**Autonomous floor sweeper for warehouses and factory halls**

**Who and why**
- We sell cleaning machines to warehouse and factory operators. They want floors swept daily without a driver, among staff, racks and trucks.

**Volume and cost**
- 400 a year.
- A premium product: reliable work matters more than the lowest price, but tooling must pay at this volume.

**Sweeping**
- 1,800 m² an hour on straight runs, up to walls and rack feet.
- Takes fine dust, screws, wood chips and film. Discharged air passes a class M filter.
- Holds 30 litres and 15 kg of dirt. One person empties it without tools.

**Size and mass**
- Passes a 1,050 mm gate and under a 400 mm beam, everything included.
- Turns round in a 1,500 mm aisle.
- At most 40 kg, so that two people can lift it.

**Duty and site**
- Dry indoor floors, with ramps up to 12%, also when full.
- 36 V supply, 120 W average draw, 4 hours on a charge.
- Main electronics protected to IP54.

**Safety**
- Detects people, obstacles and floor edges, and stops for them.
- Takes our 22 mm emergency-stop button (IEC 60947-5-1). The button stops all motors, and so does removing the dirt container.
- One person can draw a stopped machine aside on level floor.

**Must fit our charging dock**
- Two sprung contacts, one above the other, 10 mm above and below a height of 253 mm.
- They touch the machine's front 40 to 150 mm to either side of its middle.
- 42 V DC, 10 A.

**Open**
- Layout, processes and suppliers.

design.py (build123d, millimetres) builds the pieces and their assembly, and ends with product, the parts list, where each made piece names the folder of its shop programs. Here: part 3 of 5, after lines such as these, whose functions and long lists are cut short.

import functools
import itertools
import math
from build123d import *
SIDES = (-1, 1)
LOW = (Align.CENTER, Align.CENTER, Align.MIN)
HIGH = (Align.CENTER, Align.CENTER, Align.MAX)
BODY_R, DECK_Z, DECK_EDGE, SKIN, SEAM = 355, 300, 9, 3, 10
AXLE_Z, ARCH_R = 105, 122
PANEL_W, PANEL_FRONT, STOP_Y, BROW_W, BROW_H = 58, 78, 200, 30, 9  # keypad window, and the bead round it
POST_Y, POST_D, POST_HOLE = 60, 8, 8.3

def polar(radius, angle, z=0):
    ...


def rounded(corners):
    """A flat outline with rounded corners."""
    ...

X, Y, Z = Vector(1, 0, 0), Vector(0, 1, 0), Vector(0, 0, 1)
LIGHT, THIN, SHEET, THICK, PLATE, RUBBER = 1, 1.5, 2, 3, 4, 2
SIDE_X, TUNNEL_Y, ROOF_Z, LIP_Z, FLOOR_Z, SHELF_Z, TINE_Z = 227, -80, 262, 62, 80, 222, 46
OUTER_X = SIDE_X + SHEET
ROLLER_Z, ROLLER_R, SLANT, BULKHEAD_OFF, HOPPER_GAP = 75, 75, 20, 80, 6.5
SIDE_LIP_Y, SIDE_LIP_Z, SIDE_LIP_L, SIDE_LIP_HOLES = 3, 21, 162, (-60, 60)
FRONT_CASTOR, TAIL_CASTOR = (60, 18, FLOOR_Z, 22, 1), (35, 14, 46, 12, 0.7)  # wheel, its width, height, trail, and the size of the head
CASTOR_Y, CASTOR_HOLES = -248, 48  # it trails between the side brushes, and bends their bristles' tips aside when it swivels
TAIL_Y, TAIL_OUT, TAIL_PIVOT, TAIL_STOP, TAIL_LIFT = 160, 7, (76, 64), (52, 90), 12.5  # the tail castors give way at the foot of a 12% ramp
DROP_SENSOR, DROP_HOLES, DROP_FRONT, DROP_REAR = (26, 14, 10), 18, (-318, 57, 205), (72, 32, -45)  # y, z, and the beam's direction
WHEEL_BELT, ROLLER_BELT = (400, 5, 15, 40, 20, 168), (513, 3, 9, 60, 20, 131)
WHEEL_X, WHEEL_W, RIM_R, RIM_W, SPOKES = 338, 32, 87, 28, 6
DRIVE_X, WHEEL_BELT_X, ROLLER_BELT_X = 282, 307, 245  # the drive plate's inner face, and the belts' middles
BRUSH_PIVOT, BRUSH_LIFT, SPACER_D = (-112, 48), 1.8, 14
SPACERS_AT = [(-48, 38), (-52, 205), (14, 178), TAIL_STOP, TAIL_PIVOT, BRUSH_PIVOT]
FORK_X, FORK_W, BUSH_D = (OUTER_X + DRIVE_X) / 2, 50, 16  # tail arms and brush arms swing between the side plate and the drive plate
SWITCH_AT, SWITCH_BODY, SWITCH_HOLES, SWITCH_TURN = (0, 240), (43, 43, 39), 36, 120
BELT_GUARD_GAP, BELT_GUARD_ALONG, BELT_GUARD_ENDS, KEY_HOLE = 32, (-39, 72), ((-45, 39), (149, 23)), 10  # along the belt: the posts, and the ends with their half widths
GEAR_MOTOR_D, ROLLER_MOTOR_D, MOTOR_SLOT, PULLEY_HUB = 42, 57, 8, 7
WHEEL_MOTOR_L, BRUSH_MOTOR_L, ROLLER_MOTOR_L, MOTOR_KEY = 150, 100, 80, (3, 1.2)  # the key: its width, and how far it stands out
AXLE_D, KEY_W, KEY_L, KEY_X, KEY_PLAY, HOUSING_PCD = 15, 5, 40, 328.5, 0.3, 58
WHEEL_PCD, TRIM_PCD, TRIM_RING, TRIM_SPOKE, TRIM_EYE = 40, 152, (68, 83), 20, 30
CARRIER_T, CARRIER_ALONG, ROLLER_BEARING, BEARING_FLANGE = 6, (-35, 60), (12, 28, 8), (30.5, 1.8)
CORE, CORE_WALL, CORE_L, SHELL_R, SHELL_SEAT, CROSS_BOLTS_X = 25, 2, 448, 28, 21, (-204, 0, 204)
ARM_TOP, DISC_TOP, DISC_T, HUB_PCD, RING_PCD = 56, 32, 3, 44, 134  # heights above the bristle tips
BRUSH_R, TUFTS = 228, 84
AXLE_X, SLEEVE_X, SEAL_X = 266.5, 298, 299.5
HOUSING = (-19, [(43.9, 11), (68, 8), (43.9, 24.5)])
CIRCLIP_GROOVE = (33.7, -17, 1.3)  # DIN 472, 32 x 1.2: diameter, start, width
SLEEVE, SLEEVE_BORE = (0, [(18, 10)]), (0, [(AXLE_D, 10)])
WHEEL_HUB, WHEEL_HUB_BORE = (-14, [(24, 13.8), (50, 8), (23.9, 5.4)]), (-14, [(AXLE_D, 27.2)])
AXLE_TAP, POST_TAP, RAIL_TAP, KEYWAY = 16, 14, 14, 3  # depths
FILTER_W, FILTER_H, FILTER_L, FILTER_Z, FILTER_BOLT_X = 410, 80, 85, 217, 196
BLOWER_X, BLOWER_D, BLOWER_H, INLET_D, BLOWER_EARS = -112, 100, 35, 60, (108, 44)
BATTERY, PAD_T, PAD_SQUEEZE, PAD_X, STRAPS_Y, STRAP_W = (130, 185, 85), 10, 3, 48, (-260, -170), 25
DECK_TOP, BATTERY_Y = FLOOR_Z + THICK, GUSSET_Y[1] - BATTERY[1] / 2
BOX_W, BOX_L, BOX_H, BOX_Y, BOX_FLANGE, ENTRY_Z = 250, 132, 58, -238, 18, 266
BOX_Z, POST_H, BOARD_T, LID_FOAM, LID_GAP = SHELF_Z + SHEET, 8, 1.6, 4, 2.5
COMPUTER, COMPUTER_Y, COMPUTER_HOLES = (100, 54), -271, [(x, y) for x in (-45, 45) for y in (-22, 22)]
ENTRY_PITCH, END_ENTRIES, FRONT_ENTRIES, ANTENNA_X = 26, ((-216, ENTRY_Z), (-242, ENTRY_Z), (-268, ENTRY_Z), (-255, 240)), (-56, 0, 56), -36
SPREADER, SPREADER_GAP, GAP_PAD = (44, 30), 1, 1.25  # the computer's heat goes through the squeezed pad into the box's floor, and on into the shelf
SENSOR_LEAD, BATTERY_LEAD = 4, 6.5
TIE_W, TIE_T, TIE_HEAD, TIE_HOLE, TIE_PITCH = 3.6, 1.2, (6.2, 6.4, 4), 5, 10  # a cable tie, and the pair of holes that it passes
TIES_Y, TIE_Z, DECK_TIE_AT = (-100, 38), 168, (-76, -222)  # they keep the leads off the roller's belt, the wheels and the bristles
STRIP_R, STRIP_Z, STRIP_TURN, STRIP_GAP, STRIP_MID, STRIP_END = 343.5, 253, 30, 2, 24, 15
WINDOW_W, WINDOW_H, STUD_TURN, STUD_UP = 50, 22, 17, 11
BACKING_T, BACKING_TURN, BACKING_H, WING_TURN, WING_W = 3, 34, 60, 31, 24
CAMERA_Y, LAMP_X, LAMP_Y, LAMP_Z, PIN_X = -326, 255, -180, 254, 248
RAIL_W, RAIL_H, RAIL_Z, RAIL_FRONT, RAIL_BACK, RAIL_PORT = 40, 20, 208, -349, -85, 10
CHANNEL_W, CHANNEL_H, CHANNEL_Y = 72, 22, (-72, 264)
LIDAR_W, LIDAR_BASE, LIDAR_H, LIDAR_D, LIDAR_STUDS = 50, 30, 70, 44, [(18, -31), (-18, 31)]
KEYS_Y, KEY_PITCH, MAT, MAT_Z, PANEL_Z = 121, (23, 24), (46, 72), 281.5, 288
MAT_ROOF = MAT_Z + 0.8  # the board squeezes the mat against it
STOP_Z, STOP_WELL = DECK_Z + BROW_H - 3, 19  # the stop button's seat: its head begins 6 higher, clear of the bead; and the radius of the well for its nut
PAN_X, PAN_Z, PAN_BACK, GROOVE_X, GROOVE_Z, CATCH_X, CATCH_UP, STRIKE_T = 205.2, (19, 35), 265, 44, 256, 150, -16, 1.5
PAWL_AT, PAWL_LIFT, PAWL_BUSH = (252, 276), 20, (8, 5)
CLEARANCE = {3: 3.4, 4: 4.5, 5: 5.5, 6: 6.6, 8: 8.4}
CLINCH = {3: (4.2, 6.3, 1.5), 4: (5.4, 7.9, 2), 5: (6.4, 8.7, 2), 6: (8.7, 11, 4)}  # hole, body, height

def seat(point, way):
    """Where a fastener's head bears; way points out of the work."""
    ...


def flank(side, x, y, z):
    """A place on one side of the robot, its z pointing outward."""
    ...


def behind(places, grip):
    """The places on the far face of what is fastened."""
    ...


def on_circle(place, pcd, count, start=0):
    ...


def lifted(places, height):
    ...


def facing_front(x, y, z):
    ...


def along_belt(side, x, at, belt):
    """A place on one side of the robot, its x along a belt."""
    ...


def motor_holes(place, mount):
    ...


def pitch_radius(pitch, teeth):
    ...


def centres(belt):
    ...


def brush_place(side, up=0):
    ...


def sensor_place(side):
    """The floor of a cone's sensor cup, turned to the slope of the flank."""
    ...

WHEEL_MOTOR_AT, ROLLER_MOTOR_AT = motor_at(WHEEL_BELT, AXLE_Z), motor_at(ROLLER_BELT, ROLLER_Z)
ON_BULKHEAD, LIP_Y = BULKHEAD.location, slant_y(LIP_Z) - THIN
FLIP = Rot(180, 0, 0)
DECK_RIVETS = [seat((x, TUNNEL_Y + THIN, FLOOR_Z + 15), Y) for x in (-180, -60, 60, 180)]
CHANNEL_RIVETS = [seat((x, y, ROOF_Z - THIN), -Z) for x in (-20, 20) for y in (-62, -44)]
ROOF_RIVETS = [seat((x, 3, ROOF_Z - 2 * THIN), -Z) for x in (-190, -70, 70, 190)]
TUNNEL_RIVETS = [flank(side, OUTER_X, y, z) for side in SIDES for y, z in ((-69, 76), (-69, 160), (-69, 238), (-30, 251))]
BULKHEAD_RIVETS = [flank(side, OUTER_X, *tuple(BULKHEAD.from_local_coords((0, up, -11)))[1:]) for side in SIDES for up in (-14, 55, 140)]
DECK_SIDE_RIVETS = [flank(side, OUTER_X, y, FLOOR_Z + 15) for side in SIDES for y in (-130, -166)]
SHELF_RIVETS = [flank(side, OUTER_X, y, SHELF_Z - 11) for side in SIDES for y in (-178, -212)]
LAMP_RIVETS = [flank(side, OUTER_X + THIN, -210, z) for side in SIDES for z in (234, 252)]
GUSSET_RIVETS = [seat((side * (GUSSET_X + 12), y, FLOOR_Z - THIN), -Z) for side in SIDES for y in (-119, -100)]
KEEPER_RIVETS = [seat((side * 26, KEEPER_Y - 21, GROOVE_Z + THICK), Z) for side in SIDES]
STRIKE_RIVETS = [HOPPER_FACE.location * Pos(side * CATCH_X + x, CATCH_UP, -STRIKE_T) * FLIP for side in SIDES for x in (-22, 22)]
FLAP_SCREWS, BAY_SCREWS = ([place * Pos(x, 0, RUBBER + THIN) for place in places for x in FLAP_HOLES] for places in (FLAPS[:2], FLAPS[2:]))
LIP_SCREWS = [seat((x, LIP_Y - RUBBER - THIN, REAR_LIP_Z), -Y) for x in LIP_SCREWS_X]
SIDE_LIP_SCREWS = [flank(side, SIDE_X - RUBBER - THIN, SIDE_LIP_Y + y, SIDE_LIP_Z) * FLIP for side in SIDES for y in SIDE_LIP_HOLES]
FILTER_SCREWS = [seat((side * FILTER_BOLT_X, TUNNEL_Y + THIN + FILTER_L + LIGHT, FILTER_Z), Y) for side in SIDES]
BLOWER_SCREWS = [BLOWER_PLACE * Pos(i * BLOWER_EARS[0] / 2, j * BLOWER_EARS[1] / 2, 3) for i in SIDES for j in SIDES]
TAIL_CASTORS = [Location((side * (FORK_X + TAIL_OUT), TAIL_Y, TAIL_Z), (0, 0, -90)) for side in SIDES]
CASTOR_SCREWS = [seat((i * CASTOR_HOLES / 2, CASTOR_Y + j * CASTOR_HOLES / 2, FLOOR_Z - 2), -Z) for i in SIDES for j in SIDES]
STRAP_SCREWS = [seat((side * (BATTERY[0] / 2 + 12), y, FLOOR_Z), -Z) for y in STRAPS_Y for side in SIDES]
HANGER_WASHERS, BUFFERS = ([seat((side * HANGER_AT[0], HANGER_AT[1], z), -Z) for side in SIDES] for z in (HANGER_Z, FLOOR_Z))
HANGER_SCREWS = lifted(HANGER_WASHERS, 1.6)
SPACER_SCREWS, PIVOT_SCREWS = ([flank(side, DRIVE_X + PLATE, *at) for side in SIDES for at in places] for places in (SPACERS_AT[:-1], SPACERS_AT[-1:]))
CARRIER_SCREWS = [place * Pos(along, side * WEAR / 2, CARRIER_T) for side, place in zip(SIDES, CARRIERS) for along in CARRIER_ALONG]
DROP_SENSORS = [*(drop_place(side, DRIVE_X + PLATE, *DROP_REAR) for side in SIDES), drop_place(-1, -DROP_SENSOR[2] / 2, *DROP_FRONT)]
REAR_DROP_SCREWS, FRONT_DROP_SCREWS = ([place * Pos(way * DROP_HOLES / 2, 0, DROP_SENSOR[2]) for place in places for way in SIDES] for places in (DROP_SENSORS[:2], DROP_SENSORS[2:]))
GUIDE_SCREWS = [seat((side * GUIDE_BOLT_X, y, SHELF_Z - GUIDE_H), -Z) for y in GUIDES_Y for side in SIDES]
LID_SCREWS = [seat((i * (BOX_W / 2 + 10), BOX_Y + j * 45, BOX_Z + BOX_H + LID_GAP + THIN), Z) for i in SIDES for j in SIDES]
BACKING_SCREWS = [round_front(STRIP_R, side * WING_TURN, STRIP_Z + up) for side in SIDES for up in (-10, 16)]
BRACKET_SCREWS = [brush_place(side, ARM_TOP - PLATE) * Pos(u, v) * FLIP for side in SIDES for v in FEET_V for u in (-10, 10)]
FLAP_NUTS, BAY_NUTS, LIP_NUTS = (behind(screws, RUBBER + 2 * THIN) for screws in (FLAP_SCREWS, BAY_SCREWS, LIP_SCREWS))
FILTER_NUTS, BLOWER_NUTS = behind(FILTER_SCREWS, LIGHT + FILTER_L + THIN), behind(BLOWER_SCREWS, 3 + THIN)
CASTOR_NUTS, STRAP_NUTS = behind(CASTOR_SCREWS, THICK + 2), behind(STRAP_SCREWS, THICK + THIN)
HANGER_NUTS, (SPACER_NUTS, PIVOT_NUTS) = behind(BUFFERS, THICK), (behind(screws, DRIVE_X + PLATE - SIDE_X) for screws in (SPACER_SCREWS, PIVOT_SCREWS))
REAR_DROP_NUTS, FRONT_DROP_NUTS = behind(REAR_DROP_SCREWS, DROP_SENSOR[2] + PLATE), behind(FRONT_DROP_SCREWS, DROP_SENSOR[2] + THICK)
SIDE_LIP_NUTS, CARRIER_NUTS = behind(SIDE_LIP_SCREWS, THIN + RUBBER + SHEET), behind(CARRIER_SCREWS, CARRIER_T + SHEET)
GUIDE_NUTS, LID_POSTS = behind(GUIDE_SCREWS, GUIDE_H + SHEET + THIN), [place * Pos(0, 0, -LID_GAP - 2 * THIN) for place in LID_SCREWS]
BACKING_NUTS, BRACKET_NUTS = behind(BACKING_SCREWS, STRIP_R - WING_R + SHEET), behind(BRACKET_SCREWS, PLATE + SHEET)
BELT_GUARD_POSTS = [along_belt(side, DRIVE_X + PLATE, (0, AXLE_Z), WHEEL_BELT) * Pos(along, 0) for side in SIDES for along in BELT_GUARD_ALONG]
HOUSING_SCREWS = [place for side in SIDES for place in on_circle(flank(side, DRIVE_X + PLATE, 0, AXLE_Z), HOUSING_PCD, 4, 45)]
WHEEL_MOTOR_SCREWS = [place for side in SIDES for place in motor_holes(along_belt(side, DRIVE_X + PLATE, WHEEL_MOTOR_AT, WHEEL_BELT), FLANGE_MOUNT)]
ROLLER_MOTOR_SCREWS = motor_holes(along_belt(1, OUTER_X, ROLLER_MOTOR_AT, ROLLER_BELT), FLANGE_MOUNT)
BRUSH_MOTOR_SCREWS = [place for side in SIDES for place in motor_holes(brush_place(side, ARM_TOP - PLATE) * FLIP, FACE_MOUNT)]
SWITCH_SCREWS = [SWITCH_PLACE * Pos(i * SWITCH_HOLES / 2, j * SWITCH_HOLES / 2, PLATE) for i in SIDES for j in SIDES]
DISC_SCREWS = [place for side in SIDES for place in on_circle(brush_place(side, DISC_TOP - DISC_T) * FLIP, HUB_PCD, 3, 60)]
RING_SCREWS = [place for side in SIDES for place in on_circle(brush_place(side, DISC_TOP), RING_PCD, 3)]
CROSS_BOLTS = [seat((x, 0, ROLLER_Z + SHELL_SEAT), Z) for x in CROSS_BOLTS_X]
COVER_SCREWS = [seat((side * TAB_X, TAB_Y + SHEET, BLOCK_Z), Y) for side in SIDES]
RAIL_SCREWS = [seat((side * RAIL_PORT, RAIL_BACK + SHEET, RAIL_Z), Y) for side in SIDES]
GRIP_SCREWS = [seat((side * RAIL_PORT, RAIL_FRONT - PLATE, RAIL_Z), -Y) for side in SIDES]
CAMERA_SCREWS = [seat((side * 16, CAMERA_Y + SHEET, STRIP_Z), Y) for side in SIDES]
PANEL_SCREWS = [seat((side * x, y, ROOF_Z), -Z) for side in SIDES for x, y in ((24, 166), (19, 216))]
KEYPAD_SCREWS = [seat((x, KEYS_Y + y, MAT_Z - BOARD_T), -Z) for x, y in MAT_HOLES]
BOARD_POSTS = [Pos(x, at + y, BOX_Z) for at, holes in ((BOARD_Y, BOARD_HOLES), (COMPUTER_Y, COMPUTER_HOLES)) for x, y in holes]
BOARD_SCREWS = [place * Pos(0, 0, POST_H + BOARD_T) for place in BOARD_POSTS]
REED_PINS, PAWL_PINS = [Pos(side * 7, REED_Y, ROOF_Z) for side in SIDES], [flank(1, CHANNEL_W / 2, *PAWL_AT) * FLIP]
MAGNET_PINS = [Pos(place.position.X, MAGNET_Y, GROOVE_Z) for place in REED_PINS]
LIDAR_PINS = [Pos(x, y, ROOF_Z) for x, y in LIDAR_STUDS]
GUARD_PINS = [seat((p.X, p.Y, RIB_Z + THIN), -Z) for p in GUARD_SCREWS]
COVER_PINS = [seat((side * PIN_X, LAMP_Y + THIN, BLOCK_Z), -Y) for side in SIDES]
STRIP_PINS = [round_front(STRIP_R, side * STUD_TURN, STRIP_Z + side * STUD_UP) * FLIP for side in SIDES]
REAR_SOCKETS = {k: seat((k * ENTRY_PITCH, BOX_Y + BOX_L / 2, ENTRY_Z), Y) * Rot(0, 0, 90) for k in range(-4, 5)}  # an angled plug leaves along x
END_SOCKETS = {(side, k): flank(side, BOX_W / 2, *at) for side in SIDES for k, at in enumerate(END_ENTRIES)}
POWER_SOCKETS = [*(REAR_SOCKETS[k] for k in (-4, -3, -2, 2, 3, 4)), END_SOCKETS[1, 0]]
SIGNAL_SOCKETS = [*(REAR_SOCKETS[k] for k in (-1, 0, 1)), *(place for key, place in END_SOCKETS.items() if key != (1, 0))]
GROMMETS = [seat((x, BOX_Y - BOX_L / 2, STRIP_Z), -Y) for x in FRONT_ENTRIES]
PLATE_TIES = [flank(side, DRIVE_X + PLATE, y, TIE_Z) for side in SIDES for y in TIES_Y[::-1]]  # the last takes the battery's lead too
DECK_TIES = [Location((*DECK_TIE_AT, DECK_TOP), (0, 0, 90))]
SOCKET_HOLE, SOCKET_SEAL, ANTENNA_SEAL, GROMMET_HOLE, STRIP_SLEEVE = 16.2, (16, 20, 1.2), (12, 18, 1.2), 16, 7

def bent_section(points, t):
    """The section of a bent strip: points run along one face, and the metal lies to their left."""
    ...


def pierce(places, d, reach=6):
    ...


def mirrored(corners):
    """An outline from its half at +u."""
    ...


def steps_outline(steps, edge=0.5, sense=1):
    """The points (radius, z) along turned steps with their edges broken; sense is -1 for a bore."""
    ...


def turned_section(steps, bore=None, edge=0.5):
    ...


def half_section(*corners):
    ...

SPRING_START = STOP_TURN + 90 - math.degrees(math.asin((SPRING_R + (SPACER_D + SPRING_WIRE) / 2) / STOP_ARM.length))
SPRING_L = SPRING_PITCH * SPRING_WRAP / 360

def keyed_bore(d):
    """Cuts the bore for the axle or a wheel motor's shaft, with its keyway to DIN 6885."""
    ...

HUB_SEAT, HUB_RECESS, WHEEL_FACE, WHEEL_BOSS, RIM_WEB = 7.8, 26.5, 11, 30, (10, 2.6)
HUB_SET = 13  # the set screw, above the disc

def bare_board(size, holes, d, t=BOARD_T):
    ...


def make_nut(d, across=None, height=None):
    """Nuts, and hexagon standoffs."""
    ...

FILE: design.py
@functools.cache
def make_thumb_screw(d, length):
    with BuildPart() as screw:
        revolve(half_section((0, -length), (d / 2, -length), (d / 2, 0), (d, 0), (d, 5), (2 * d, 5, 0.5), (2 * d, 10, 0.5), (0, 10)), Axis.Z)
    return screw.part


SOCKET_IN, SOCKET_OUT, PLUG_L, ELBOW = 9, 14, 48, (30, 26)  # from the wall; an angled plug's elbow, and its leg


@functools.cache
def make_socket():
    """M12 to IEC 61076-2; the wall's face lies at z = 0, and its seal is squeezed to 1."""
    with BuildPart() as socket:
        revolve(half_section((0, -SOCKET_IN), (8, -SOCKET_IN), (8, 1), (6, 1), (6, SOCKET_OUT), (0, SOCKET_OUT)), Axis.Z)
        with Locations((0, 0, 1)):
            add(make_nut(12, SOCKET_SEAL[1], 3))
    return socket.part


@functools.cache
def make_plug(angled):
    end = ELBOW[0] + 7 if angled else PLUG_L
    with BuildPart() as plug:
        revolve(half_section((6, 5), (7.5, 5), (7.5, 17), (7, 17), (7, end, 3), (0, end), (0, SOCKET_OUT + 0.5), (6, SOCKET_OUT + 0.5)), Axis.Z)
        if angled:
            with Locations(seat((0, 0, ELBOW[0]), X)):
                Cylinder(6, ELBOW[1], align=LOW)
    return plug.part


@functools.cache
def make_bush():
    """Its flange lies above z = 0."""
    bore = SPACER_D / 2 + 0.05
    with BuildPart() as bush:
        revolve(half_section((bore, -PLATE), (BUSH_D / 2, -PLATE), (BUSH_D / 2, 0), (11, 0), (11, 1), (bore, 1)), Axis.Z)
    return bush.part


@functools.cache
def make_ring(bore, outside, height, start=0):
    """Washers, bearing rings, inserts, standoffs; with no bore, studs and magnets."""
    with BuildPart() as ring:
        revolve(half_section((bore / 2, start), (outside / 2, start), (outside / 2, start + height), (bore / 2, start + height)), Axis.Z)
    return ring.part


@functools.cache
def make_bearing_ring(bore, outside, width, rim=None):
    with BuildPart() as ring:
        revolve(turned_section((0, [(outside, width)]), (0, [(bore, width)]), 0.3), Axis.Z)
        if rim:
            add(make_ring(outside - 2, *rim))
    return ring.part


@functools.cache
def make_clinch_nut(d):
    hole, body, height = CLINCH[d]
    with BuildPart() as nut:
        Cylinder(body / 2, height, align=LOW)
        Cylinder(hole / 2, 0.9, align=HIGH)
        Hole(d / 2)
    return nut.part


@functools.cache
def make_rivet(grip, length=8):
    """Blind rivet of 4, as set."""
    with BuildPart() as rivet:
        revolve(half_section((1.1, -length), (2, -length), (2, -grip - 2.6), (2.9, -grip - 1.6), (2.9, -grip), (2, -grip), (2, 0), (4, 0), (4, 0.3), (2.4, 1.3, 3), (1.1, 1.3)), Axis.Z)
    return rivet.part


@functools.cache
def make_grommet():
    half = GROMMET_HOLE / 2
    with BuildPart() as grommet:
        revolve(half_section((2.05, 2, 0.4), (half + 2, 2, 0.8), (half + 2, 0, 0.8), (half, 0), (half, -THIN), (half + 0.6, -THIN), (half - 0.6, -THIN - 3), (2.05, -THIN - 3)), Axis.Z)
    return grommet.part


@functools.cache
def make_cable_tie(t, under=0):
    """Closed through a sheet, round a sensor's lead on its face, and round a thicker lead if one lies under it"""
    half = (TIE_PITCH - math.sqrt(TIE_HOLE ** 2 - TIE_W ** 2)) / 2
    band = lambda grow: Plane.YZ * rounded(mirrored([(half + grow, -t - under - grow, (half if under else 0) + grow), (half + grow, SENSOR_LEAD + grow, half + grow)]))
    with BuildPart() as tie:
        extrude(band(TIE_T), TIE_W / 2, both=True)
        extrude(band(0), TIE_W, both=True, mode=Mode.SUBTRACT)
        with Locations((0, 0, SENSOR_LEAD + TIE_T / 2)):
            Box(*TIE_HEAD, align=LOW)
    return tie.part


@functools.cache
def make_ring_terminal():
    with BuildPart() as terminal:
        with BuildSketch():
            Circle(4.5)
            Circle(2.15, mode=Mode.SUBTRACT)
        extrude(amount=0.8)
        with Locations((6.5, 0, 0.3)):
            Box(6, 4, 0.8, align=LOW)
        with Locations(seat((8, 0, 3), X)):
            Cylinder(2.6, 9, align=LOW)
    return terminal.part


@functools.cache
def make_circlip():
    with BuildPart() as clip:
        with BuildSketch():
            Circle(CIRCLIP_GROOVE[0] / 2)
            with Locations((0.7, 0)):
                Circle(14.2, mode=Mode.SUBTRACT)
            Rectangle(20, 7, align=(Align.MIN, Align.CENTER), mode=Mode.SUBTRACT)
        extrude(amount=1.2)
    return clip.part


@functools.cache
def make_shaft_seal():
    with BuildPart() as seal:
        revolve(half_section((15, 0), (15, 7), (10, 7), (9, 2), (9, 1.5), (10.5, 1), (11.5, 5.5), (13.5, 5.5), (13.5, 0)), Axis.Z)
    return seal.part


@functools.cache
def make_key():
    with BuildPart() as key:
        with BuildSketch(Plane.YZ.offset(AXLE_D / 2 - KEYWAY)):
            SlotOverall(KEY_L, KEY_W, 90)
        extrude(amount=KEY_W)
    return key.part


@functools.cache
def make_motor(d, length, shaft, mount):
    """Its face lies at z = 0; the driver sits in the end cap."""
    with BuildPart() as motor:
        revolve(turned_section((-length, [(d - 1, 18), (d, 0.6 * length - 18), (d - 3, 2), (d, 0.4 * length - 2), (mount[0], 2)])), Axis.Z)
        if mount[2] > d:
            Cylinder(mount[2] / 2, 9, align=HIGH)
        pierce([Pos(0, 0, 0)], shaft + 0.1, 20)
        pierce(motor_holes(Location(), mount), 4, 8)
    return motor.part


@functools.cache
def make_motor_shaft(d, length, keyed=False):
    """With a flat, or with the key that it is sold with."""
    with BuildPart() as shaft:
        revolve(turned_section((-19.9, [(d, length + 19.9)])), Axis.Z)
        if keyed:
            with BuildSketch(Plane.YZ):
                with Locations((0, length - 16)):
                    SlotOverall(28, MOTOR_KEY[0], 90)
            extrude(amount=d / 2 + MOTOR_KEY[1])
        else:
            with Locations((d / 2 - 0.5, 0, 5)):
                Box(2, d, length, align=(Align.MIN, Align.CENTER, Align.MIN), mode=Mode.SUBTRACT)
    return shaft.part


TOOTH = {3: (0.381, 1.2, 1.9, 0.82), 5: (0.572, 2.16, 3.2, 1.17)}  # HTD: pitch line over the tips, groove's depth and width, belt's back


def pulley_hub(belt):
    """How far a pulley's hub begins from the middle of its belt."""
    return belt[2] / 2 + 2.5


@functools.cache
def make_pulley(belt, teeth, bore, hub):
    """The belt's middle lies at z = 0, the hub above it. Only the pinion has flanges, so that the belt slips onto the large pulley."""
    land, deep, wide, _ = TOOTH[belt[1]]
    tips, half = pitch_radius(belt[1], teeth) - land, pulley_hub(belt)
    with BuildPart() as pulley:
        with BuildSketch():
            Circle(tips)
            with PolarLocations(tips, teeth):
                SlotOverall(2 * deep, wide, mode=Mode.SUBTRACT)
        extrude(amount=half, both=True)
        if teeth == belt[4]:
            with Locations((0, 0, half - 0.75), (0, 0, 0.75 - half)):
                Cylinder(tips + 3, 1.5)
        if bore == AXLE_D:  # recessed for the nose of the axle housing
            with Locations((0, 0, SLEEVE_X + SLEEVE[1][0][1] - WHEEL_BELT_X)):
                Cylinder(HOUSING[1][2][0] / 2 + 1.5, 2 * half, align=HIGH, mode=Mode.SUBTRACT)
        with Locations((0, 0, half)):
            Cylinder(hub / 2, PULLEY_HUB, align=LOW)
        if belt == WHEEL_BELT:
            keyed_bore(bore)
        else:
            Hole(bore / 2)
        if bore != AXLE_D:
            with Locations(seat((0, 0, half + PULLEY_HUB / 2), X)):
                Cylinder(2, hub, align=LOW, mode=Mode.SUBTRACT)
    return pulley.part


@functools.cache
def make_belt(belt):
    """Drawn without its teeth: the large pulley at the origin, the small one along x."""
    _, pitch, width, large, small, _ = belt
    span, lean = centres(belt), math.asin(pitch_radius(pitch, large - small) / centres(belt))
    with BuildPart() as band:
        for grow, mode in ((TOOTH[pitch][3], Mode.ADD), (-TOOTH[pitch][0], Mode.SUBTRACT)):
            a, b = (pitch_radius(pitch, teeth) + grow for teeth in (large, small))
            touch = [(x + r * math.sin(lean), way * r * math.cos(lean)) for x, r in ((0, a), (span, b)) for way in SIDES]
            with BuildSketch():
                with BuildLine():
                    ThreePointArc(touch[1], (-a, 0), touch[0])
                    Line(touch[0], touch[2])
                    ThreePointArc(touch[2], (span + b, 0), touch[3])
                    Line(touch[3], touch[1])
                make_face()
            extrude(amount=width / 2, both=True, mode=mode)
    return band.part


def tuft(root, tip, thin, thick):
    return Solid.make_cone(thin, thick, (tip - root).length, Plane(root, z_dir=tip - root))


@functools.cache
def make_side_brush():
    """A ring with two rows of tufts. The tips lie about z = 0: drawn all round as the floor presses them at the front"""
    top = DISC_TOP - DISC_T
    with BuildPart() as brush:
        revolve(half_section((58, 15, 2), (76, 15, 1), (76, top), (58, top)), Axis.Z)
        add([tuft(polar(72, angle := 180 * k / TUFTS, 19 + 6 * (k % 2)), polar(BRUSH_R, angle, 2 * (k % 2)), 2.3, 4.05) for k in range(2 * TUFTS)])
        pierce(on_circle(Pos(0, 0, top), RING_PCD, 3), 2.7, 11)
    return brush.part


@functools.cache
def make_roller_shell():
    """Half of the roller brush, with four rows of tufts. They are drawn 2 short, as the floor bends them"""
    half = CORE_L / 2 - 6
    rows = [(Y.rotate(Axis.X, 22.5 + 45 * row), 10 * (row % 2) - 5) for row in range(4)]
    with BuildPart() as shell:
        with BuildSketch(Plane.YZ):
            Circle(SHELL_R)
            with Locations((0, 0.3)):
                Rectangle(2 * SHELL_R, SHELL_R, align=(Align.CENTER, Align.MIN), mode=Mode.INTERSECT)
            Rectangle(CORE + 0.2, CORE, mode=Mode.SUBTRACT)
        extrude(amount=half, both=True)
        add([tuft(X * (x + shift) + way * (SHELL_R - 2), X * (x + shift) + way * (ROLLER_R - 0.3), 2.8, 6.5) for way, shift in rows for x in range(-200, 201, 20)])
        with Locations(*((x, 0, SHELL_R) for x in CROSS_BOLTS_X)):
            CounterBoreHole(CLEARANCE[5] / 2, 7, SHELL_R - SHELL_SEAT)
    return shell.part


def make_filter():
    """A pleated cartridge with its own clean-air room, which faces the wall at z = 0."""
    with BuildPart() as cartridge:
        Box(FILTER_W, FILTER_H, FILTER_L, align=LOW)
        Box(FILTER_W - 44, FILTER_H - 12, 8, align=LOW, mode=Mode.SUBTRACT)
        with BuildSketch(Plane.XZ):  # one pleat in five is drawn
            with Locations((0, FILTER_L)), GridLocations(10, 0, 36, 1):
                Polygon((-4.5, 0), (0, 12 - FILTER_L), (4.5, 0), align=None)
        extrude(amount=FILTER_H / 2 - 3, both=True, mode=Mode.SUBTRACT)
        with GridLocations(2 * FILTER_BOLT_X, 0, 2, 1):
            Hole(CLEARANCE[5] / 2)
    return cartridge.part


def make_blower_housing():
    half = BLOWER_D / 2
    with BuildPart() as housing:
        with BuildSketch():
            RectangleRounded(BLOWER_EARS[0] + 12, BLOWER_EARS[1] + 12, 6)
            with GridLocations(*BLOWER_EARS, 2, 2):
                Circle(CLEARANCE[4] / 2, mode=Mode.SUBTRACT)
        extrude(amount=3)
        for wall, mode in ((0, Mode.ADD), (2, Mode.SUBTRACT)):
            with BuildSketch(Plane.XY.offset(wall)):
                Circle(half - wall)
                with Locations((-half / 2 + 4, 0)):  # the outlet blows up under the front cover, and the air leaves round the lidar
                    Rectangle(34 - 2 * wall, half + 8, align=(Align.CENTER, Align.MIN))
            extrude(amount=BLOWER_H - 2 * wall, mode=mode)
        Cylinder(INLET_D / 2, 4, mode=Mode.SUBTRACT)
        with Locations((0, 0, BLOWER_H - 2)):  # stator
            Cylinder(19, 18, align=HIGH)
    return housing.part


def make_impeller():
    with BuildPart() as impeller:
        revolve(half_section((0, 11), (21, 11, 4), (21, 30), (44, 30), (44, 32), (19.1, 32), (19.1, 14.9), (0, 14.9)), Axis.Z)
        with BuildSketch(Plane.XY.offset(4)):
            with PolarLocations(35, 11):
                Rectangle(20, 1.5, rotation=50)
        extrude(amount=26)
    return impeller.part


def make_battery():
    with BuildPart() as battery:
        Box(*BATTERY, align=LOW)
        fillet(battery.edges(), 4)
    return battery.part


def make_computer():
    with BuildPart() as computer:
        add(bare_board(COMPUTER, COMPUTER_HOLES, 3.2))
        Box(*SPREADER, POST_H - THIN - SPREADER_GAP, align=HIGH)
    return computer.part


def make_gap_pad():
    with BuildPart() as pad:
        Box(*SPREADER, GAP_PAD, align=LOW)
    return pad.part


def make_antenna():
    """Its foot seats on the lid at z = 0, and squeezes the seal in its recess to 1. A lock nut holds it, dry"""
    recess = ANTENNA_SEAL[1] / 2 + 1.5
    with BuildPart() as antenna:
        revolve(half_section((0, -9), (6, -9), (6, 1), (recess, 1), (recess, 0), (22, 0), (21, 9, 4), (0, 9)), Axis.Z)
    return antenna.part


def make_lidar():
    half = LIDAR_D / 2
    with BuildPart() as lidar:
        with BuildSketch():
            RectangleRounded(LIDAR_W, LIDAR_W + 22, 4)
            with Locations(*LIDAR_STUDS):
                Circle(CLEARANCE[3] / 2, mode=Mode.SUBTRACT)
        extrude(amount=3)
        with BuildSketch():
            RectangleRounded(LIDAR_W, LIDAR_W, 4)
        extrude(amount=LIDAR_BASE)
        revolve(half_section((0, LIDAR_BASE), (half, LIDAR_BASE), (half, 42), (half - 3, 43), (half - 1, LIDAR_H - 8), (half, LIDAR_H - 8), (half, LIDAR_H, 2), (0, LIDAR_H)), Axis.Z)
    return lidar.part


def make_camera():
    with BuildPart() as camera:
        with BuildSketch():
            RectangleRounded(WINDOW_W - 2, WINDOW_H - 2, 5)
        extrude(amount=15)
        with Locations((-11, 0, 15), (11, 0, 15)):
            Cylinder(6, 1.5, align=LOW)
            Cylinder(4, 1.5, align=LOW, mode=Mode.SUBTRACT)
        with Locations((0, 0, 15)):
            Sphere(2)
        pierce([Pos(place.position.X, 0) for place in CAMERA_SCREWS], 3)
    return camera.part


LAMP_L = 24


@functools.cache
def make_lamp():
    with BuildPart() as lamp:
        revolve(half_section((0, -9), (6, -9), (6, 0), (15, 0, 3), (15, LAMP_L, 1), (12, LAMP_L), (12, LAMP_L - 9), (0, LAMP_L - 9)), Axis.Z)
    return lamp.part


@functools.cache
def make_lamp_optic():
    with BuildPart() as optic:
        revolve(half_section((0, LAMP_L - 9), (12, LAMP_L - 9), (12, LAMP_L), (10.5, LAMP_L), (5, LAMP_L - 6), (4, LAMP_L - 2, 3), (0, LAMP_L - 2)), Axis.Z)
    return optic.part


@functools.cache
def make_side_sensor():
    with BuildPart() as sensor:
        revolve(half_section((0, -14), (8, -14), (8, 0), (10, 0), (10, 4, 1), (7, 4), (7, 3), (0, 3)), Axis.Z)
    return sensor.part


@functools.cache
def make_drop_sensor():
    with BuildPart() as sensor:
        with BuildSketch():
            RectangleRounded(*DROP_SENSOR[:2], 1.5)
            with GridLocations(DROP_HOLES, 0, 2, 1):
                Circle(CLEARANCE[3] / 2, mode=Mode.SUBTRACT)
        extrude(amount=DROP_SENSOR[2])
    return sensor.part


@functools.cache
def make_reed_case():
    """The switch and its magnet have the same case. The reed, and the magnet's poles, lie along x."""
    with BuildPart() as case:
        with Locations((0, 3.5)):
            Box(23, 14, 3, align=LOW)
        with Locations((0, 7.2)):
            Box(23, 6.6, 6.5, align=LOW)
        pierce([Pos(place.position.X, 0) for place in REED_PINS], CLEARANCE[3])
    return case.part


def make_main_switch():
    """It is reached with the rear cover off"""
    with BuildPart() as switch:
        with BuildSketch():
            RectangleRounded(*SWITCH_BODY[:2], 3)
        extrude(amount=-SWITCH_BODY[2])
        pierce([Location()], 6.1, 12)
        with GridLocations(SWITCH_HOLES, SWITCH_HOLES, 2, 2):
            Hole(2, 10)
    return switch.part


def make_switch_knob():
    with BuildPart() as knob:
        with Locations((0, 0, PLATE + 3)):
            Cylinder(15, 6, align=LOW)
            with BuildSketch(Plane.XY.offset(PLATE + 3)):
                SlotOverall(40, 11)
        extrude(amount=20)
        Cylinder(3, 20, align=LOW, mode=Mode.SUBTRACT)
    return knob.part


def make_stop_switch():
    """The panel's face lies at z = 0."""
    with BuildPart() as switch:
        revolve(half_section((0, -23), (10, -23), (10, -13), (11, -13), (11, 0), (15, 0), (15, 2, 1), (7.1, 2), (7.1, -10), (0, -10)), Axis.Z)
    return switch.part


def make_stop_button():
    with BuildPart() as button:
        revolve(half_section((0, -6), (7, -6), (7, 6), (20, 6, 1), (20, 10.5, 2), (0, 11)), Axis.Z)
    return button.part


def castor_head(size):
    """The upper race and the king pin."""
    revolve(half_section(*((size * r, size * z) for r, z in ((0, 0), (14.4, 0), (14.4, -2), (18.4, -5.6), (4, -5.6), (4, -12.2), (5.8, -12.2), (3.6, -14), (0, -14)))), Axis.Z)


def make_castor_plate():
    with BuildPart() as plate:
        with BuildSketch():
            RectangleRounded(CASTOR_HOLES + 12, CASTOR_HOLES + 12, 5)
            with GridLocations(CASTOR_HOLES, CASTOR_HOLES, 2, 2):
                Circle(3.1, mode=Mode.SUBTRACT)
        extrude(amount=-2)
        castor_head(FRONT_CASTOR[-1])
    return plate.part


@functools.cache
def make_castor_stem():
    with BuildPart() as stem:
        Cylinder(4, 12, align=LOW)
        castor_head(TAIL_CASTOR[-1])
    return stem.part


def castor_axle(castor):
    d, _, height, trail, _ = castor
    return Location((-trail, 0, d / 2 - height), (90, 0, 0))


@functools.cache
def make_castor_fork(castor):
    d, width, height, _, size = castor
    axle, half, crown, race = castor_axle(castor).position, width / 2 + 4.5 * size, -10 * size, 20 * size
    with BuildPart() as fork:
        extrude(Plane.YZ * bent_section([(half, -height), (half, crown), (-half, crown), (-half, -height)], 2 * size), d, both=True)
        extrude(Plane.XZ * rounded([(race, crown), (-race, crown), (axle.X - 9, axle.Z - 7, 5), (axle.X + 5, axle.Z - 7, 5), (race, 1.8 * crown)]), race, both=True, mode=Mode.INTERSECT)
        revolve(half_section((0, crown), (race, crown), (0.92 * race, 0.58 * crown), (0, 0.58 * crown)), Axis.Z)  # lower race
        Cylinder(4 * size + 0.1, 30 * size, mode=Mode.SUBTRACT)
        with Locations(castor_axle(castor)):
            Cylinder(3, 2 * half + 4)
    return fork.part


@functools.cache
def make_castor_wheel(castor):
    d, width, _, _, size = castor
    half, hub = width / 2, width / 2 + 2.5 * size - 0.2
    side = [(3.1, hub), (7, hub), (7, half - 4), (d / 2 - 7, half - 4), (d / 2 - 7, half), (d / 2, half, 3)]
    with BuildPart() as wheel:
        revolve(half_section(*side, *((r, -z, *rest) for r, z, *rest in reversed(side))), Axis.Z)
    return wheel.part


# Where the moving parts and the units sit


def on_axle(x):
    return [flank(side, x, 0, AXLE_Z) for side in SIDES]


def on_roller(x):
    return [flank(side, x, 0, ROLLER_Z) for side in SIDES]


def belt_place(belt, x, z):
    return Location(Plane((x, 0, z), Y.rotate(Axis.X, belt[-1]), X))


def set_screw_place(pulley, belt, bore, length):
    """It bears on the shaft's flat, or on its key."""
    return pulley * seat((bore / 2 + (MOTOR_KEY[1] if belt == WHEEL_BELT else -0.5) + length, 0, pulley_hub(belt) + PULLEY_HUB / 2), X)


WHEEL_MOTORS = [along_belt(side, DRIVE_X, WHEEL_MOTOR_AT, WHEEL_BELT) for side in SIDES]
WHEEL_PINIONS = [place * FLIP for place in lifted(WHEEL_MOTORS, WHEEL_BELT_X - DRIVE_X)]
WHEEL_BEARINGS = [flank(side, x, 0, AXLE_Z) for side in SIDES for x in (AXLE_X, SLEEVE_X - 9)]
ROLLER_MOTOR, ROLLER_PINION = along_belt(1, SIDE_X, ROLLER_MOTOR_AT, ROLLER_BELT), along_belt(1, ROLLER_BELT_X, ROLLER_MOTOR_AT, ROLLER_BELT) * FLIP
ROLLER_BEARINGS = on_roller(OUTER_X - BEARING_FLANGE[1])
ROLLER_PULLEY = on_roller(ROLLER_BELT_X)[1]
BRUSH_MOTORS = [brush_place(side, ARM_TOP) * FLIP for side in SIDES]
BRUSH_HUBS = [brush_place(side, DISC_TOP) for side in SIDES]
ANTENNA_PLACE = Pos(ANTENNA_X, COMPUTER_Y, BOX_Z + BOX_H + LID_GAP + THIN)
TAIL_SPRINGS = [Location(Plane((side * FORK_X - SPRING_L / 2, *TAIL_PIVOT), Y.rotate(Axis.X, SPRING_START), X)) for side in SIDES]
TAIL_BUSHES, ARM_BUSHES = ([seat((side * FORK_X + way * FORK_W / 2, *at), X * way) for side in SIDES for way in SIDES] for at in (TAIL_PIVOT, BRUSH_PIVOT))
BLOCKS = [*lifted(COVER_SCREWS, -SHEET), *behind(COVER_PINS, -THIN)]
LAMPS = [facing_front(side * LAMP_X, LAMP_Y, LAMP_Z) for side in SIDES]
TERMINALS = [place * Pos(0, 0, BACKING_T) * Rot(0, 0, 90 + 90 * side) for side, place in zip(SIDES, STRIP_PINS)]
STOP_PLACE, POST_PLACE = Pos(0, STOP_Y, STOP_Z), Pos(0, POST_Y, DECK_Z)
BELT_GUARDS = [along_belt(side, DRIVE_X + PLATE + BELT_GUARD_GAP, (0, AXLE_Z), WHEEL_BELT) for side in SIDES]
SIDE_LIPS = [Plane.YZ.offset(x).location * Pos(SIDE_LIP_Y, SIDE_LIP_Z) for x in (-SIDE_X, SIDE_X - RUBBER, RUBBER - SIDE_X, SIDE_X - RUBBER - THIN)]  # two lips, then their strips
PAWL_PLACE = flank(1, CHANNEL_W / 2 - THIN - PAWL_BUSH[1] + 0.1, *PAWL_AT)

WHEEL_PINION_SCREWS = [set_screw_place(place, WHEEL_BELT, 10, 5) for place in WHEEL_PINIONS]
ROLLER_PINION_SCREWS, ROLLER_PULLEY_SCREWS = [set_screw_place(ROLLER_PINION, ROLLER_BELT, 8, 6)], [set_screw_place(ROLLER_PULLEY, ROLLER_BELT, 10, 10)]
HUB_SCREWS = [place * seat((4.5 + 6, 0, HUB_SET), X) for place in BRUSH_HUBS]
WHEEL_WASHERS, WHEEL_SCREWS = (on_axle(WHEEL_X + steps_outline(WHEEL_HUB)[-1][1] + up) for up in (0, 1.5))
WHEEL_BOLTS, TRIM_SCREWS = ([screw for place in on_axle(WHEEL_X + WHEEL_FACE + SHEET) for screw in on_circle(place, *circle)] for circle in ((WHEEL_PCD, 3, 60), (TRIM_PCD, SPOKES)))
HANGER_LOCKS, TAIL_NUTS, MAGNET_NUTS = lifted(HANGER_NUTS, CLINCH[6][2]), lifted(TAIL_CASTORS, SHEET), lifted(MAGNET_PINS, THICK + 3)
ANTENNA_NUTS, CROSS_NUTS = behind([ANTENNA_PLACE], THIN), behind(CROSS_BOLTS, 2 * SHELL_SEAT)
LIDAR_NUTS, LAMP_NUTS, STRIP_NUTS = lifted(LIDAR_PINS, THIN + 3), behind(LAMPS, THIN), lifted(TERMINALS, 0.8)
GUARD_WASHERS, GUARD_NUTS = lifted(GUARD_PINS, THIN + 0.9 * SKIN), lifted(GUARD_PINS, THIN + 0.9 * SKIN + 0.5)
POST_SCREWS, STOP_NUTS, SOCKET_NUTS, REED_NUTS = behind([POST_PLACE], SKIN + THICK), behind([STOP_PLACE], PANEL_Z - MAT_ROOF), behind(POWER_SOCKETS + SIGNAL_SOCKETS, THIN), lifted(REED_PINS, THIN + 3)
PAWL_BUSHES, PAWL_WASHERS, PAWL_NUTS = (lifted(PAWL_PINS, THIN + up) for up in (0, PAWL_BUSH[1], PAWL_BUSH[1] + 1))
STANDOFF_PINS, BELT_GUARD_SCREWS = lifted(BELT_GUARD_POSTS, -PLATE), lifted(BELT_GUARD_POSTS, BELT_GUARD_GAP + THIN)
HOPPER_MAGNETS = [ON_BULKHEAD * Pos(side * CATCH_X, CATCH_UP) for side in SIDES]
HANDLE_MAGNETS = [facing_front(0, TUNNEL_Y, RAIL_Z)]

RIVET, LONG_RIVET = "blind rivet 4 x 8, dome, stainless steel, grip 2.5 to 4.5", "blind rivet 4 x 10, dome, stainless steel, grip 4.5 to 6.5"
GUSSET_RIVET = "blind rivet 4 x 12, dome, stainless steel, grip 6.5 to 8.5"
SOFT_RIVET = "sealed blind rivet 4 x 10, dome, aluminium, grip 4.5 to 6.5"
BUSH = "flanged plain bush 14 x 16 x 5, flange 22 x 1, polymer"
TIE = "cable tie 3.6 x 140, nylon, 180 N"
# Each fitting: what it is, where its copies sit, and the sheet that it is pressed into
FITTINGS = {
    "Deck rivet": (LONG_RIVET, DECK_RIVETS), "Channel rivet": (RIVET, CHANNEL_RIVETS), "Roof rivet": (RIVET, ROOF_RIVETS),
    "Tunnel rivet": (RIVET, TUNNEL_RIVETS), "Bulkhead rivet": (RIVET, BULKHEAD_RIVETS), "Deck side rivet": (LONG_RIVET, DECK_SIDE_RIVETS), "Shelf rivet": (RIVET, SHELF_RIVETS),

    "Lamp bracket rivet": (RIVET, LAMP_RIVETS), "Gusset rivet": (GUSSET_RIVET, GUSSET_RIVETS), "Strike rivet": (SOFT_RIVET, STRIKE_RIVETS), "Keeper rivet": (SOFT_RIVET, KEEPER_RIVETS),
    "Flap screw": ("ISO7380 M4x8", FLAP_SCREWS), "Flap nut": ("CLINCH M4", FLAP_NUTS, "Tunnel"),
    "Bay screw": ("ISO7380 M4x8", BAY_SCREWS), "Bay nut": ("CLINCH M4", BAY_NUTS, "Litter bay"),
    "Lip screw": ("ISO7380 M4x8", LIP_SCREWS), "Lip nut": ("CLINCH M4", LIP_NUTS, "Bulkhead"),
    "Side lip screw": ("ISO7380 M4x8", SIDE_LIP_SCREWS), "Side lip nut": ("CLINCH M4", SIDE_LIP_NUTS, "side plate"),
    "Filter screw": ("knurled thumb screw M5 x 90, head 20", FILTER_SCREWS), "Filter nut": ("CLINCH M5", FILTER_NUTS, "Tunnel"),
    "Blower screw": ("ISO7380 M4x8", BLOWER_SCREWS), "Blower nut": ("CLINCH M4", BLOWER_NUTS, "Tunnel"),
    "Castor screw": ("ISO7380 M6x10", CASTOR_SCREWS), "Castor nut": ("CLINCH M6", CASTOR_NUTS, "Deck"),
    "Strap screw": ("ISO7380 M4x8", STRAP_SCREWS), "Strap nut": ("CLINCH M4", STRAP_NUTS, "Battery strap"),
    "Hanger screw": ("ISO4762 M6x30", HANGER_SCREWS), "Hanger washer": ("ISO7089 M6", HANGER_WASHERS), "Hanger nut": ("CLINCH M6", HANGER_NUTS, "Deck"),
    "Hanger lock nut": ("ISO4032 M6", HANGER_LOCKS), "Buffer": ("self-adhesive rubber buffer ring 6.4 x 16 x 5", BUFFERS),
    "Pivot screw": ("ISO4762 M6x65", PIVOT_SCREWS), "Pivot nut": ("CLINCH M6", PIVOT_NUTS, "side plate"), "Arm bush": (BUSH, ARM_BUSHES, "brush arm"),
    "Spacer screw": ("ISO4762 M6x65", SPACER_SCREWS), "Spacer nut": ("CLINCH M6", SPACER_NUTS, "side plate"),
    "Belt guard standoff": ("hexagon standoff M4 x 32, female-female, 7 across flats, brass", BELT_GUARD_POSTS),
    "Standoff stud": ("STUD M4x12", STANDOFF_PINS, "Drive plate"), "Belt guard screw": ("ISO7380 M4x8", BELT_GUARD_SCREWS),
    "Carrier screw": ("ISO7380 M5x12", CARRIER_SCREWS), "Carrier nut": ("CLINCH M5", CARRIER_NUTS, "side plate"),
    "Tail bush": (BUSH, TAIL_BUSHES, "Tail arm"), "Tail nut": ("ISO7040 M8", TAIL_NUTS), "Switch screw": ("ISO7380 M4x10", SWITCH_SCREWS),
    "Rear drop screw": ("ISO7380 M3x16", REAR_DROP_SCREWS), "Rear drop nut": ("CLINCH M3", REAR_DROP_NUTS, "Drive plate"),
    "Front drop screw": ("ISO7380 M3x16", FRONT_DROP_SCREWS), "Front drop nut": ("CLINCH M3", FRONT_DROP_NUTS, "Deck"),
    "Guide screw": ("ISO4762 M4x40", GUIDE_SCREWS), "Guide nut": ("CLINCH M4", GUIDE_NUTS, "Electrical box"),
    "Lid screw": ("ISO7380 M4x6", LID_SCREWS), "Lid standoff": ("STANDOFF M4x4", LID_POSTS, "Electrical box"),
    "Board screw": ("ISO7380 M3x6", BOARD_SCREWS), "Board standoff": ("STANDOFF M3x8", BOARD_POSTS, "Electrical box"),
    "Backing screw": ("ISO7380 M4x8", BACKING_SCREWS), "Backing nut": ("CLINCH M4", BACKING_NUTS, "Shelf"),
    "Bracket screw": ("ISO7380 M4x10", BRACKET_SCREWS), "Bracket nut": ("CLINCH M4", BRACKET_NUTS, "Cone bracket"),
    "Housing screw": ("ISO7380 M5x12", HOUSING_SCREWS), "Wheel motor screw": ("ISO7380 M4x10", WHEEL_MOTOR_SCREWS),
    "Roller motor screw": ("ISO7380 M4x8", ROLLER_MOTOR_SCREWS), "Brush motor screw": ("ISO7380 M4x10", BRUSH_MOTOR_SCREWS),
    "Wheel screw": ("ISO7380 M6x12", WHEEL_SCREWS), "Wheel washer": ("large washer M6, 25 x 1.5", WHEEL_WASHERS), "Wheel bolt": ("ISO7380 M5x12", WHEEL_BOLTS), "Trim screw": ("TAPPING 2.9x9.5", TRIM_SCREWS),
    "Wheel pinion screw": ("ISO4026 M4x5", WHEEL_PINION_SCREWS), "Roller pinion screw": ("ISO4026 M4x6", ROLLER_PINION_SCREWS),
    "Roller pulley screw": ("ISO4026 M4x10", ROLLER_PULLEY_SCREWS), "Hub screw": ("ISO4026 M5x6", HUB_SCREWS),
    "Disc screw": ("ISO7380 M5x12", DISC_SCREWS), "Brush screw": ("TAPPING 3.5x13", RING_SCREWS),
    "Cross bolt": ("ISO4762 M5x50", CROSS_BOLTS), "Cross nut": ("ISO7040 M5", CROSS_NUTS),
    "Cover screw": ("ISO7380 M5x10", COVER_SCREWS), "Cover insert": ("INSERT M5x10", BLOCKS[:2], "Cover block"), "Cover pin": ("STUD M5x12", COVER_PINS, "lamp bracket"),
    "Rail screw": ("ISO7380 M5x12", RAIL_SCREWS), "Grip screw": ("ISO7380 M5x16", GRIP_SCREWS), "Camera screw": ("ISO7380 M3x6", CAMERA_SCREWS),
    "Panel screw": ("TAPPING 3.5x13", PANEL_SCREWS), "Keypad screw": ("TAPPING 2.2x6.5", KEYPAD_SCREWS),
    "Lidar stud": ("STUD M3x10", LIDAR_PINS, "Top channel"), "Lidar nut": ("ISO10511 M3", LIDAR_NUTS),
    "Guard stud": ("STUD M3x10", GUARD_PINS, "Lidar guard"), "Guard washer": ("ISO7089 M3", GUARD_WASHERS), "Guard nut": ("ISO10511 M3", GUARD_NUTS),
    "Strip stud": ("weld stud M4 x 10, stainless steel", STRIP_PINS), "Strip sleeve": ("brass spacer M4 x 3, plain, outside 7", STRIP_PINS),
    "Ring terminal": ("ring terminal M4, 2.5 mm2", TERMINALS), "Strip nut": ("ISO10511 M4", STRIP_NUTS),
    "Post screw": ("ISO7380 M5x12", POST_SCREWS), "Reed stud": ("STUD M3x10", REED_PINS, "Top channel"), "Reed nut": ("ISO10511 M3", REED_NUTS),
    "Pawl stud": ("STUD M4x15", PAWL_PINS, "Top channel"), "Pawl bush": ("aluminium round spacer M4 x 5, plain, outside 8", PAWL_BUSHES),
    "Pawl washer": ("large washer M4, 12 x 1", PAWL_WASHERS), "Pawl nut": ("ISO10511 M4", PAWL_NUTS),
    "Lamp nut": ("panel nut M12 x 1", LAMP_NUTS), "Stop nut": ("panel nut M22 x 1.5", STOP_NUTS),
    "Antenna nut": ("panel lock nut M12 x 1, with a serrated face", ANTENNA_NUTS), "Antenna seal": ("flat sealing ring 12 x 18 x 1.2, NBR", [ANTENNA_PLACE]),
    "Hopper magnet": ("MAGNET 20x5", HOPPER_MAGNETS), "Handle magnet": ("MAGNET 10x3", HANDLE_MAGNETS), "Magnet stud": ("STUD M3x12", MAGNET_PINS, "Keeper"), "Magnet nut": ("ISO10511 M3", MAGNET_NUTS),
    "Power socket": ("panel connector M12, L-coded, 5 poles, 16 A, thread M16 x 1.5, with leads", POWER_SOCKETS), "Power plug": ("angled cable connector M12, L-coded, 5 poles, 16 A", POWER_SOCKETS),
    "Signal socket": ("panel connector M12, A-coded, 8 poles, 2 A, thread M16 x 1.5, with leads", SIGNAL_SOCKETS), "Signal plug": ("straight cable connector M12, A-coded, 8 poles, 2 A", SIGNAL_SOCKETS),
    "Socket seal": ("flat sealing ring 16 x 20 x 1.2, NBR", POWER_SOCKETS + SIGNAL_SOCKETS), "Socket nut": ("panel nut M16 x 1.5", SOCKET_NUTS), "Grommet": ("slit sealing grommet for a 16 mm hole, cables of 3 to 5, 1.5 mm panel", GROMMETS),
    "Lead tie": (TIE, PLATE_TIES[:-1]), "Battery lead tie": (TIE, PLATE_TIES[-1:]), "Deck tie": (TIE, DECK_TIES),
}
HAND = {-1: "Right", 1: "Left"}


def one(name, side):
    """Of a pair, the right copy is the first."""
    return f"{name}-{SIDES.index(side) + 1}"


def pair(name):
    return [one(name, side) for side in SIDES]


def fitted(name, side=0):
    """A fitting's copies and their places: all, or those of one side."""
    return {f"{name}-{k + 1}": place for k, place in enumerate(FITTINGS[name][1]) if side * place.position.X >= 0}


def triple(vector):
    return [round(v, 4) for v in vector]


def put(copies, way, travel=30):
    return {"put": [copies] if isinstance(copies, str) else list(copies), "from": triple(way), "travel": travel}


def fit(*names, side=0, travel=0):
    """The steps that put fittings in, each along its own axis; studs and standoffs are pressed through from behind."""
    steps = []
    for name in names:
        sense, ways = -1 if FITTINGS[name][0].startswith(("STUD", "STANDOFF")) else 1, {}
        for copy, place in fitted(name, side).items():
            ways.setdefault(tuple(triple(Plane(place).z_dir * sense)), []).append(copy)
        steps += [put(copies, way, travel or 14) for way, copies in ways.items()]
    return steps


def tied(*names):
    return [{"put": list(fitted(name)), "in_place": "tied"} for name in names]


def unit(name, steps, way, travel):
    """What is built on the bench, and then put in as one."""
    return [{"group": name, "steps": steps}, put("@" + name, way, travel)]


def pressed_in():
    def host(sheet, place):
        side = 1 if (place.position.Y - sum(STRAPS_Y) / 2 if sheet == "Battery strap" else place.position.X) > 0 else -1
        return f"{HAND[side]} {sheet}-1" if sheet.islower() else one(sheet, side) if sheet in ("Cone bracket", "Cover block", "Battery strap", "Drive plate", "Tail arm") else f"{sheet}-1"
    return [[copy, host(entry[2], place), "press"] for name, entry in FITTINGS.items() if len(entry) > 2 for copy, place in fitted(name).items()]


def thread_locked():
    """Medium thread lock on the screws that turn or shake; a key undoes it. It is listed as glue"""
    handed = {"Wheel screw": "Axle", "Housing screw": "Axle housing", "Wheel motor screw": "Wheel motor", "Wheel pinion screw": "Wheel pinion", "Brush motor screw": "Brush motor",
              "Hub screw": "Brush hub", "Disc screw": "Brush hub", "Wheel bolt": "Wheel hub"}
    single = {"Roller motor screw": "Roller motor", "Roller pinion screw": "Roller pinion", "Roller pulley screw": "Roller pulley", "Rail screw": "Handle rail", "Post screw": "Handle post"}
    return [*([copy, one(host, side), "glue"] for screw, host in handed.items() for side in SIDES for copy in fitted(screw, side)),
            *([copy, f"{host}-1", "glue"] for screw, host in single.items() for copy in fitted(screw)),
            *([copy, copy.replace("screw", "nut"), "glue"] for name in ("Spacer", "Pivot", "Castor", "Bracket", "Blower") for copy in fitted(f"{name} screw"))]


def thread(male, d, start, end, pitch=None):
    return {"male": male, "d": d, "pitch": pitch or {3: 0.5, 4: 0.7, 5: 0.8, 6: 1}[d], "from": triple(start), "to": triple(end)}


def made(name, material, finish=None, **more):
    return {name: {"folder": name.lower().replace(" ", "_"), "material": material, "finish": finish or material, **more}}


def bought(name, what, material, finish, grams=None, **more):
    return {name: {"bought": what, "material": material, "finish": finish, **({"grams": grams} if grams else {}), **more}}


def motor(name, what, grams, mount):
    holes = [thread(False, 4, place.position, place.position - Z * 8) for place in motor_holes(Location(), mount)]
    return {**bought(name, what, "steel", "dark grey paint", grams, threads=holes), **bought(f"{name} shaft", what, "steel", "steel")}


def pulley(name, belt, teeth, bore, hub):
    at = Z * (pulley_hub(belt) + PULLEY_HUB / 2)
    holes = {} if bore == AXLE_D else {"threads": [thread(False, 4, at + X * (hub / 2), at + X * (bore / 2 + 1.5 * (belt == WHEEL_BELT)))]}
    form = "flanged" if teeth == belt[4] else "recessed, no flanges" if bore == AXLE_D else "no flanges"
    return bought(name, f"timing pulley {teeth}-{belt[1]}M-{belt[2]} (HTD {belt[1]}M, {teeth} teeth), {form}, short hub, bored {bore}" + ", with keyway" * (belt == WHEEL_BELT), "aluminium", "black paint", **holes)


def belt(name, sizes):
    return bought(name, f"timing belt HTD {sizes[1]}M, {sizes[2]} wide, endless, {sizes[0]} long", "rubber", "black rubber", flexible=True)


def hinge(name, place, on="frame"):
    return {"name": name, "type": "hinge", "on": on, "moves": name, "at": triple(place.position), "axis": triple(Plane(place).z_dir)}


def cable(d, *corners, finish="black rubber", ends_on=("frame", 0)):
    """A cable that runs straight from corner to corner, and round each on a radius of 3.4 diameters. ends_on: a body, and how many of the corners move with it."""
    corners = [Vector(corner) for corner in corners]
    ways = [(b - a).normalized() for a, b in zip(corners, corners[1:])]
    points = [(corners[0], ways[0])]
    for corner, a, b in zip(corners[1:], ways, ways[1:]):
        reach = 3.4 * d * math.tan(math.radians(a.get_angle(b)) / 2)
        points += [(corner - a * reach, a), (corner + b * reach, b)]
    points.append((corners[-1], ways[-1]))
    return {"d": d, "finish": finish, "through": [[ends_on[0] if len(points) - k < 2 * ends_on[1] else "frame", [round(v, 1) for v in p], triple(way)] for k, (p, way) in enumerate(points)]}


PLUG_Y, PLUG_Z, CHARGE_Y, LINK_X, COMPUTER_TOP = -205.5, BOX_Z + POST_H + BOARD_T + 8, -231.5, 36, BOX_Z + POST_H + BOARD_T
END_PLUGS_X = (39, 91, 65, 13)  # on the control board, for the sockets of an end wall
SENSOR_LEAD_X, BATTERY_LEAD_X, SENSOR_LEAD_Z = DRIVE_X + PLATE + SENSOR_LEAD / 2, DRIVE_X - BATTERY_LEAD / 2, DECK_TOP + SENSOR_LEAD / 2  # where they are tied


def from_socket(place, d, straight, *corners, **more):
    """A cable from its plug in a socket of the box: so far straight, and on."""
    start, way = ((ELBOW[1], 0, ELBOW[0]), X) if place.position in [socket.position for socket in POWER_SOCKETS] else ((0, 0, PLUG_L), Z)
    return cable(d, *(Plane(place).from_local_coords(Vector(start) + way * far) for far in (0, straight)), *corners, **more)


def socket_leads():
    """Inside the box, from each socket to its plug on the control board."""
    inside = lambda place: (place * Pos(0, 0, -SOCKET_IN)).position
    leads = [cable(4, inside(place), (k * ENTRY_PITCH, PLUG_Y, ENTRY_Z), (k * ENTRY_PITCH, PLUG_Y, PLUG_Z)) for k, place in REAR_SOCKETS.items()]
    for side in SIDES:
        first, sensor, lamp, drop = (inside(END_SOCKETS[side, k]) for k in range(len(END_ENTRIES)))
        x = [side * at for at in END_PLUGS_X]
        leads += [cable(5 if side > 0 else 3, first, (x[0], first.Y, ENTRY_Z), (x[0], PLUG_Y, PLUG_Z)),
                  cable(3, sensor, (x[1], sensor.Y, ENTRY_Z), (x[1], PLUG_Y - 2, 256), (x[1], PLUG_Y, PLUG_Z)),
                  cable(3, lamp, (x[2], lamp.Y, ENTRY_Z), (x[2], PLUG_Y - 2, 256), (x[2], PLUG_Y, PLUG_Z)),
                  cable(3, drop, (side * 76, drop.Y, drop.Z), (x[3], -244, 246), (x[3], PLUG_Y - 2, 262), (x[3], PLUG_Y, PLUG_Z))]
    return leads


def side_cables(side):
    on_brush = lambda u, v, w: (brush_place(side) * Pos(side * u, v, w)).position
    along = lambda *corners: [(side * x, y, z) for x, y, z in corners]
    on_sensor, on_terminal, arm = Plane(sensor_place(side)), Plane(TERMINALS[SIDES.index(side)]), f"{HAND[side].lower()} brush arm"
    rear, ends = [REAR_SOCKETS[side * k] for k in (3, 4)], [END_SOCKETS[side, k] for k in range(len(END_ENTRIES))]
    drop = (DROP_SENSORS[SIDES.index(side)] * Pos(-DROP_SENSOR[0] / 2, 0, DROP_SENSOR[2] / 2)).position
    return [
        from_socket(rear[0], 6, 15, *along((3 * ENTRY_PITCH, *WHEEL_MOTOR_AT), (DRIVE_X - WHEEL_MOTOR_L, *WHEEL_MOTOR_AT))),
        from_socket(rear[1], 5, 55, *along((142, -180, 162), (168, -235, 135)), on_brush(-58, 14, 146), on_brush(-20.5, 0, 148), ends_on=(arm, 3)),
        from_socket(ends[1], 4, 15, *along((188, -200, 246), (150, -168, 240), (128, -148, 232), (128, -148, 188), (162, -174, 180), (200, -215, 120), (256, -262, 126)),
                    *(on_sensor.from_local_coords((0, 0, z)) for z in (-29, -14)), ends_on=(arm, 4)),
        from_socket(ends[2], 4, 26, *along((204, -150, 272), (238, -136, 269), (LAMP_X, -150, LAMP_Z), (LAMP_X, LAMP_Y + 9, LAMP_Z))),
        from_socket(ends[3], SENSOR_LEAD, 39, *along((240, -228, 208), (SENSOR_LEAD_X, -150, 186), (SENSOR_LEAD_X, TIES_Y[0] - 18, TIE_Z), (SENSOR_LEAD_X, TIES_Y[1] + 11, TIE_Z),
                                                     (295, 63, 138), (295, 64, 70), (293, 56, 52)), drop),
        cable(4, on_terminal.from_local_coords((17, 0, 3)), (side * FRONT_ENTRIES[2], -328, STRIP_Z), (side * FRONT_ENTRIES[2], -270, STRIP_Z), (side * FRONT_ENTRIES[2], CHARGE_Y, 262), (side * FRONT_ENTRIES[2], CHARGE_Y, PLUG_Z),
              finish="red rubber" if side > 0 else "black rubber")]


def spacer(at, side):
    return f"Spacer-{SIDES.index(side) * len(SPACERS_AT) + SPACERS_AT.index(at) + 1}"


def side_plate_steps(side):
    return unit(f"{HAND[side]} side", [{"put": [f"{HAND[side]} side plate-1"]}, *fit("Spacer nut", "Pivot nut", "Side lip nut", "Carrier nut", side=side)], X * side, 40)
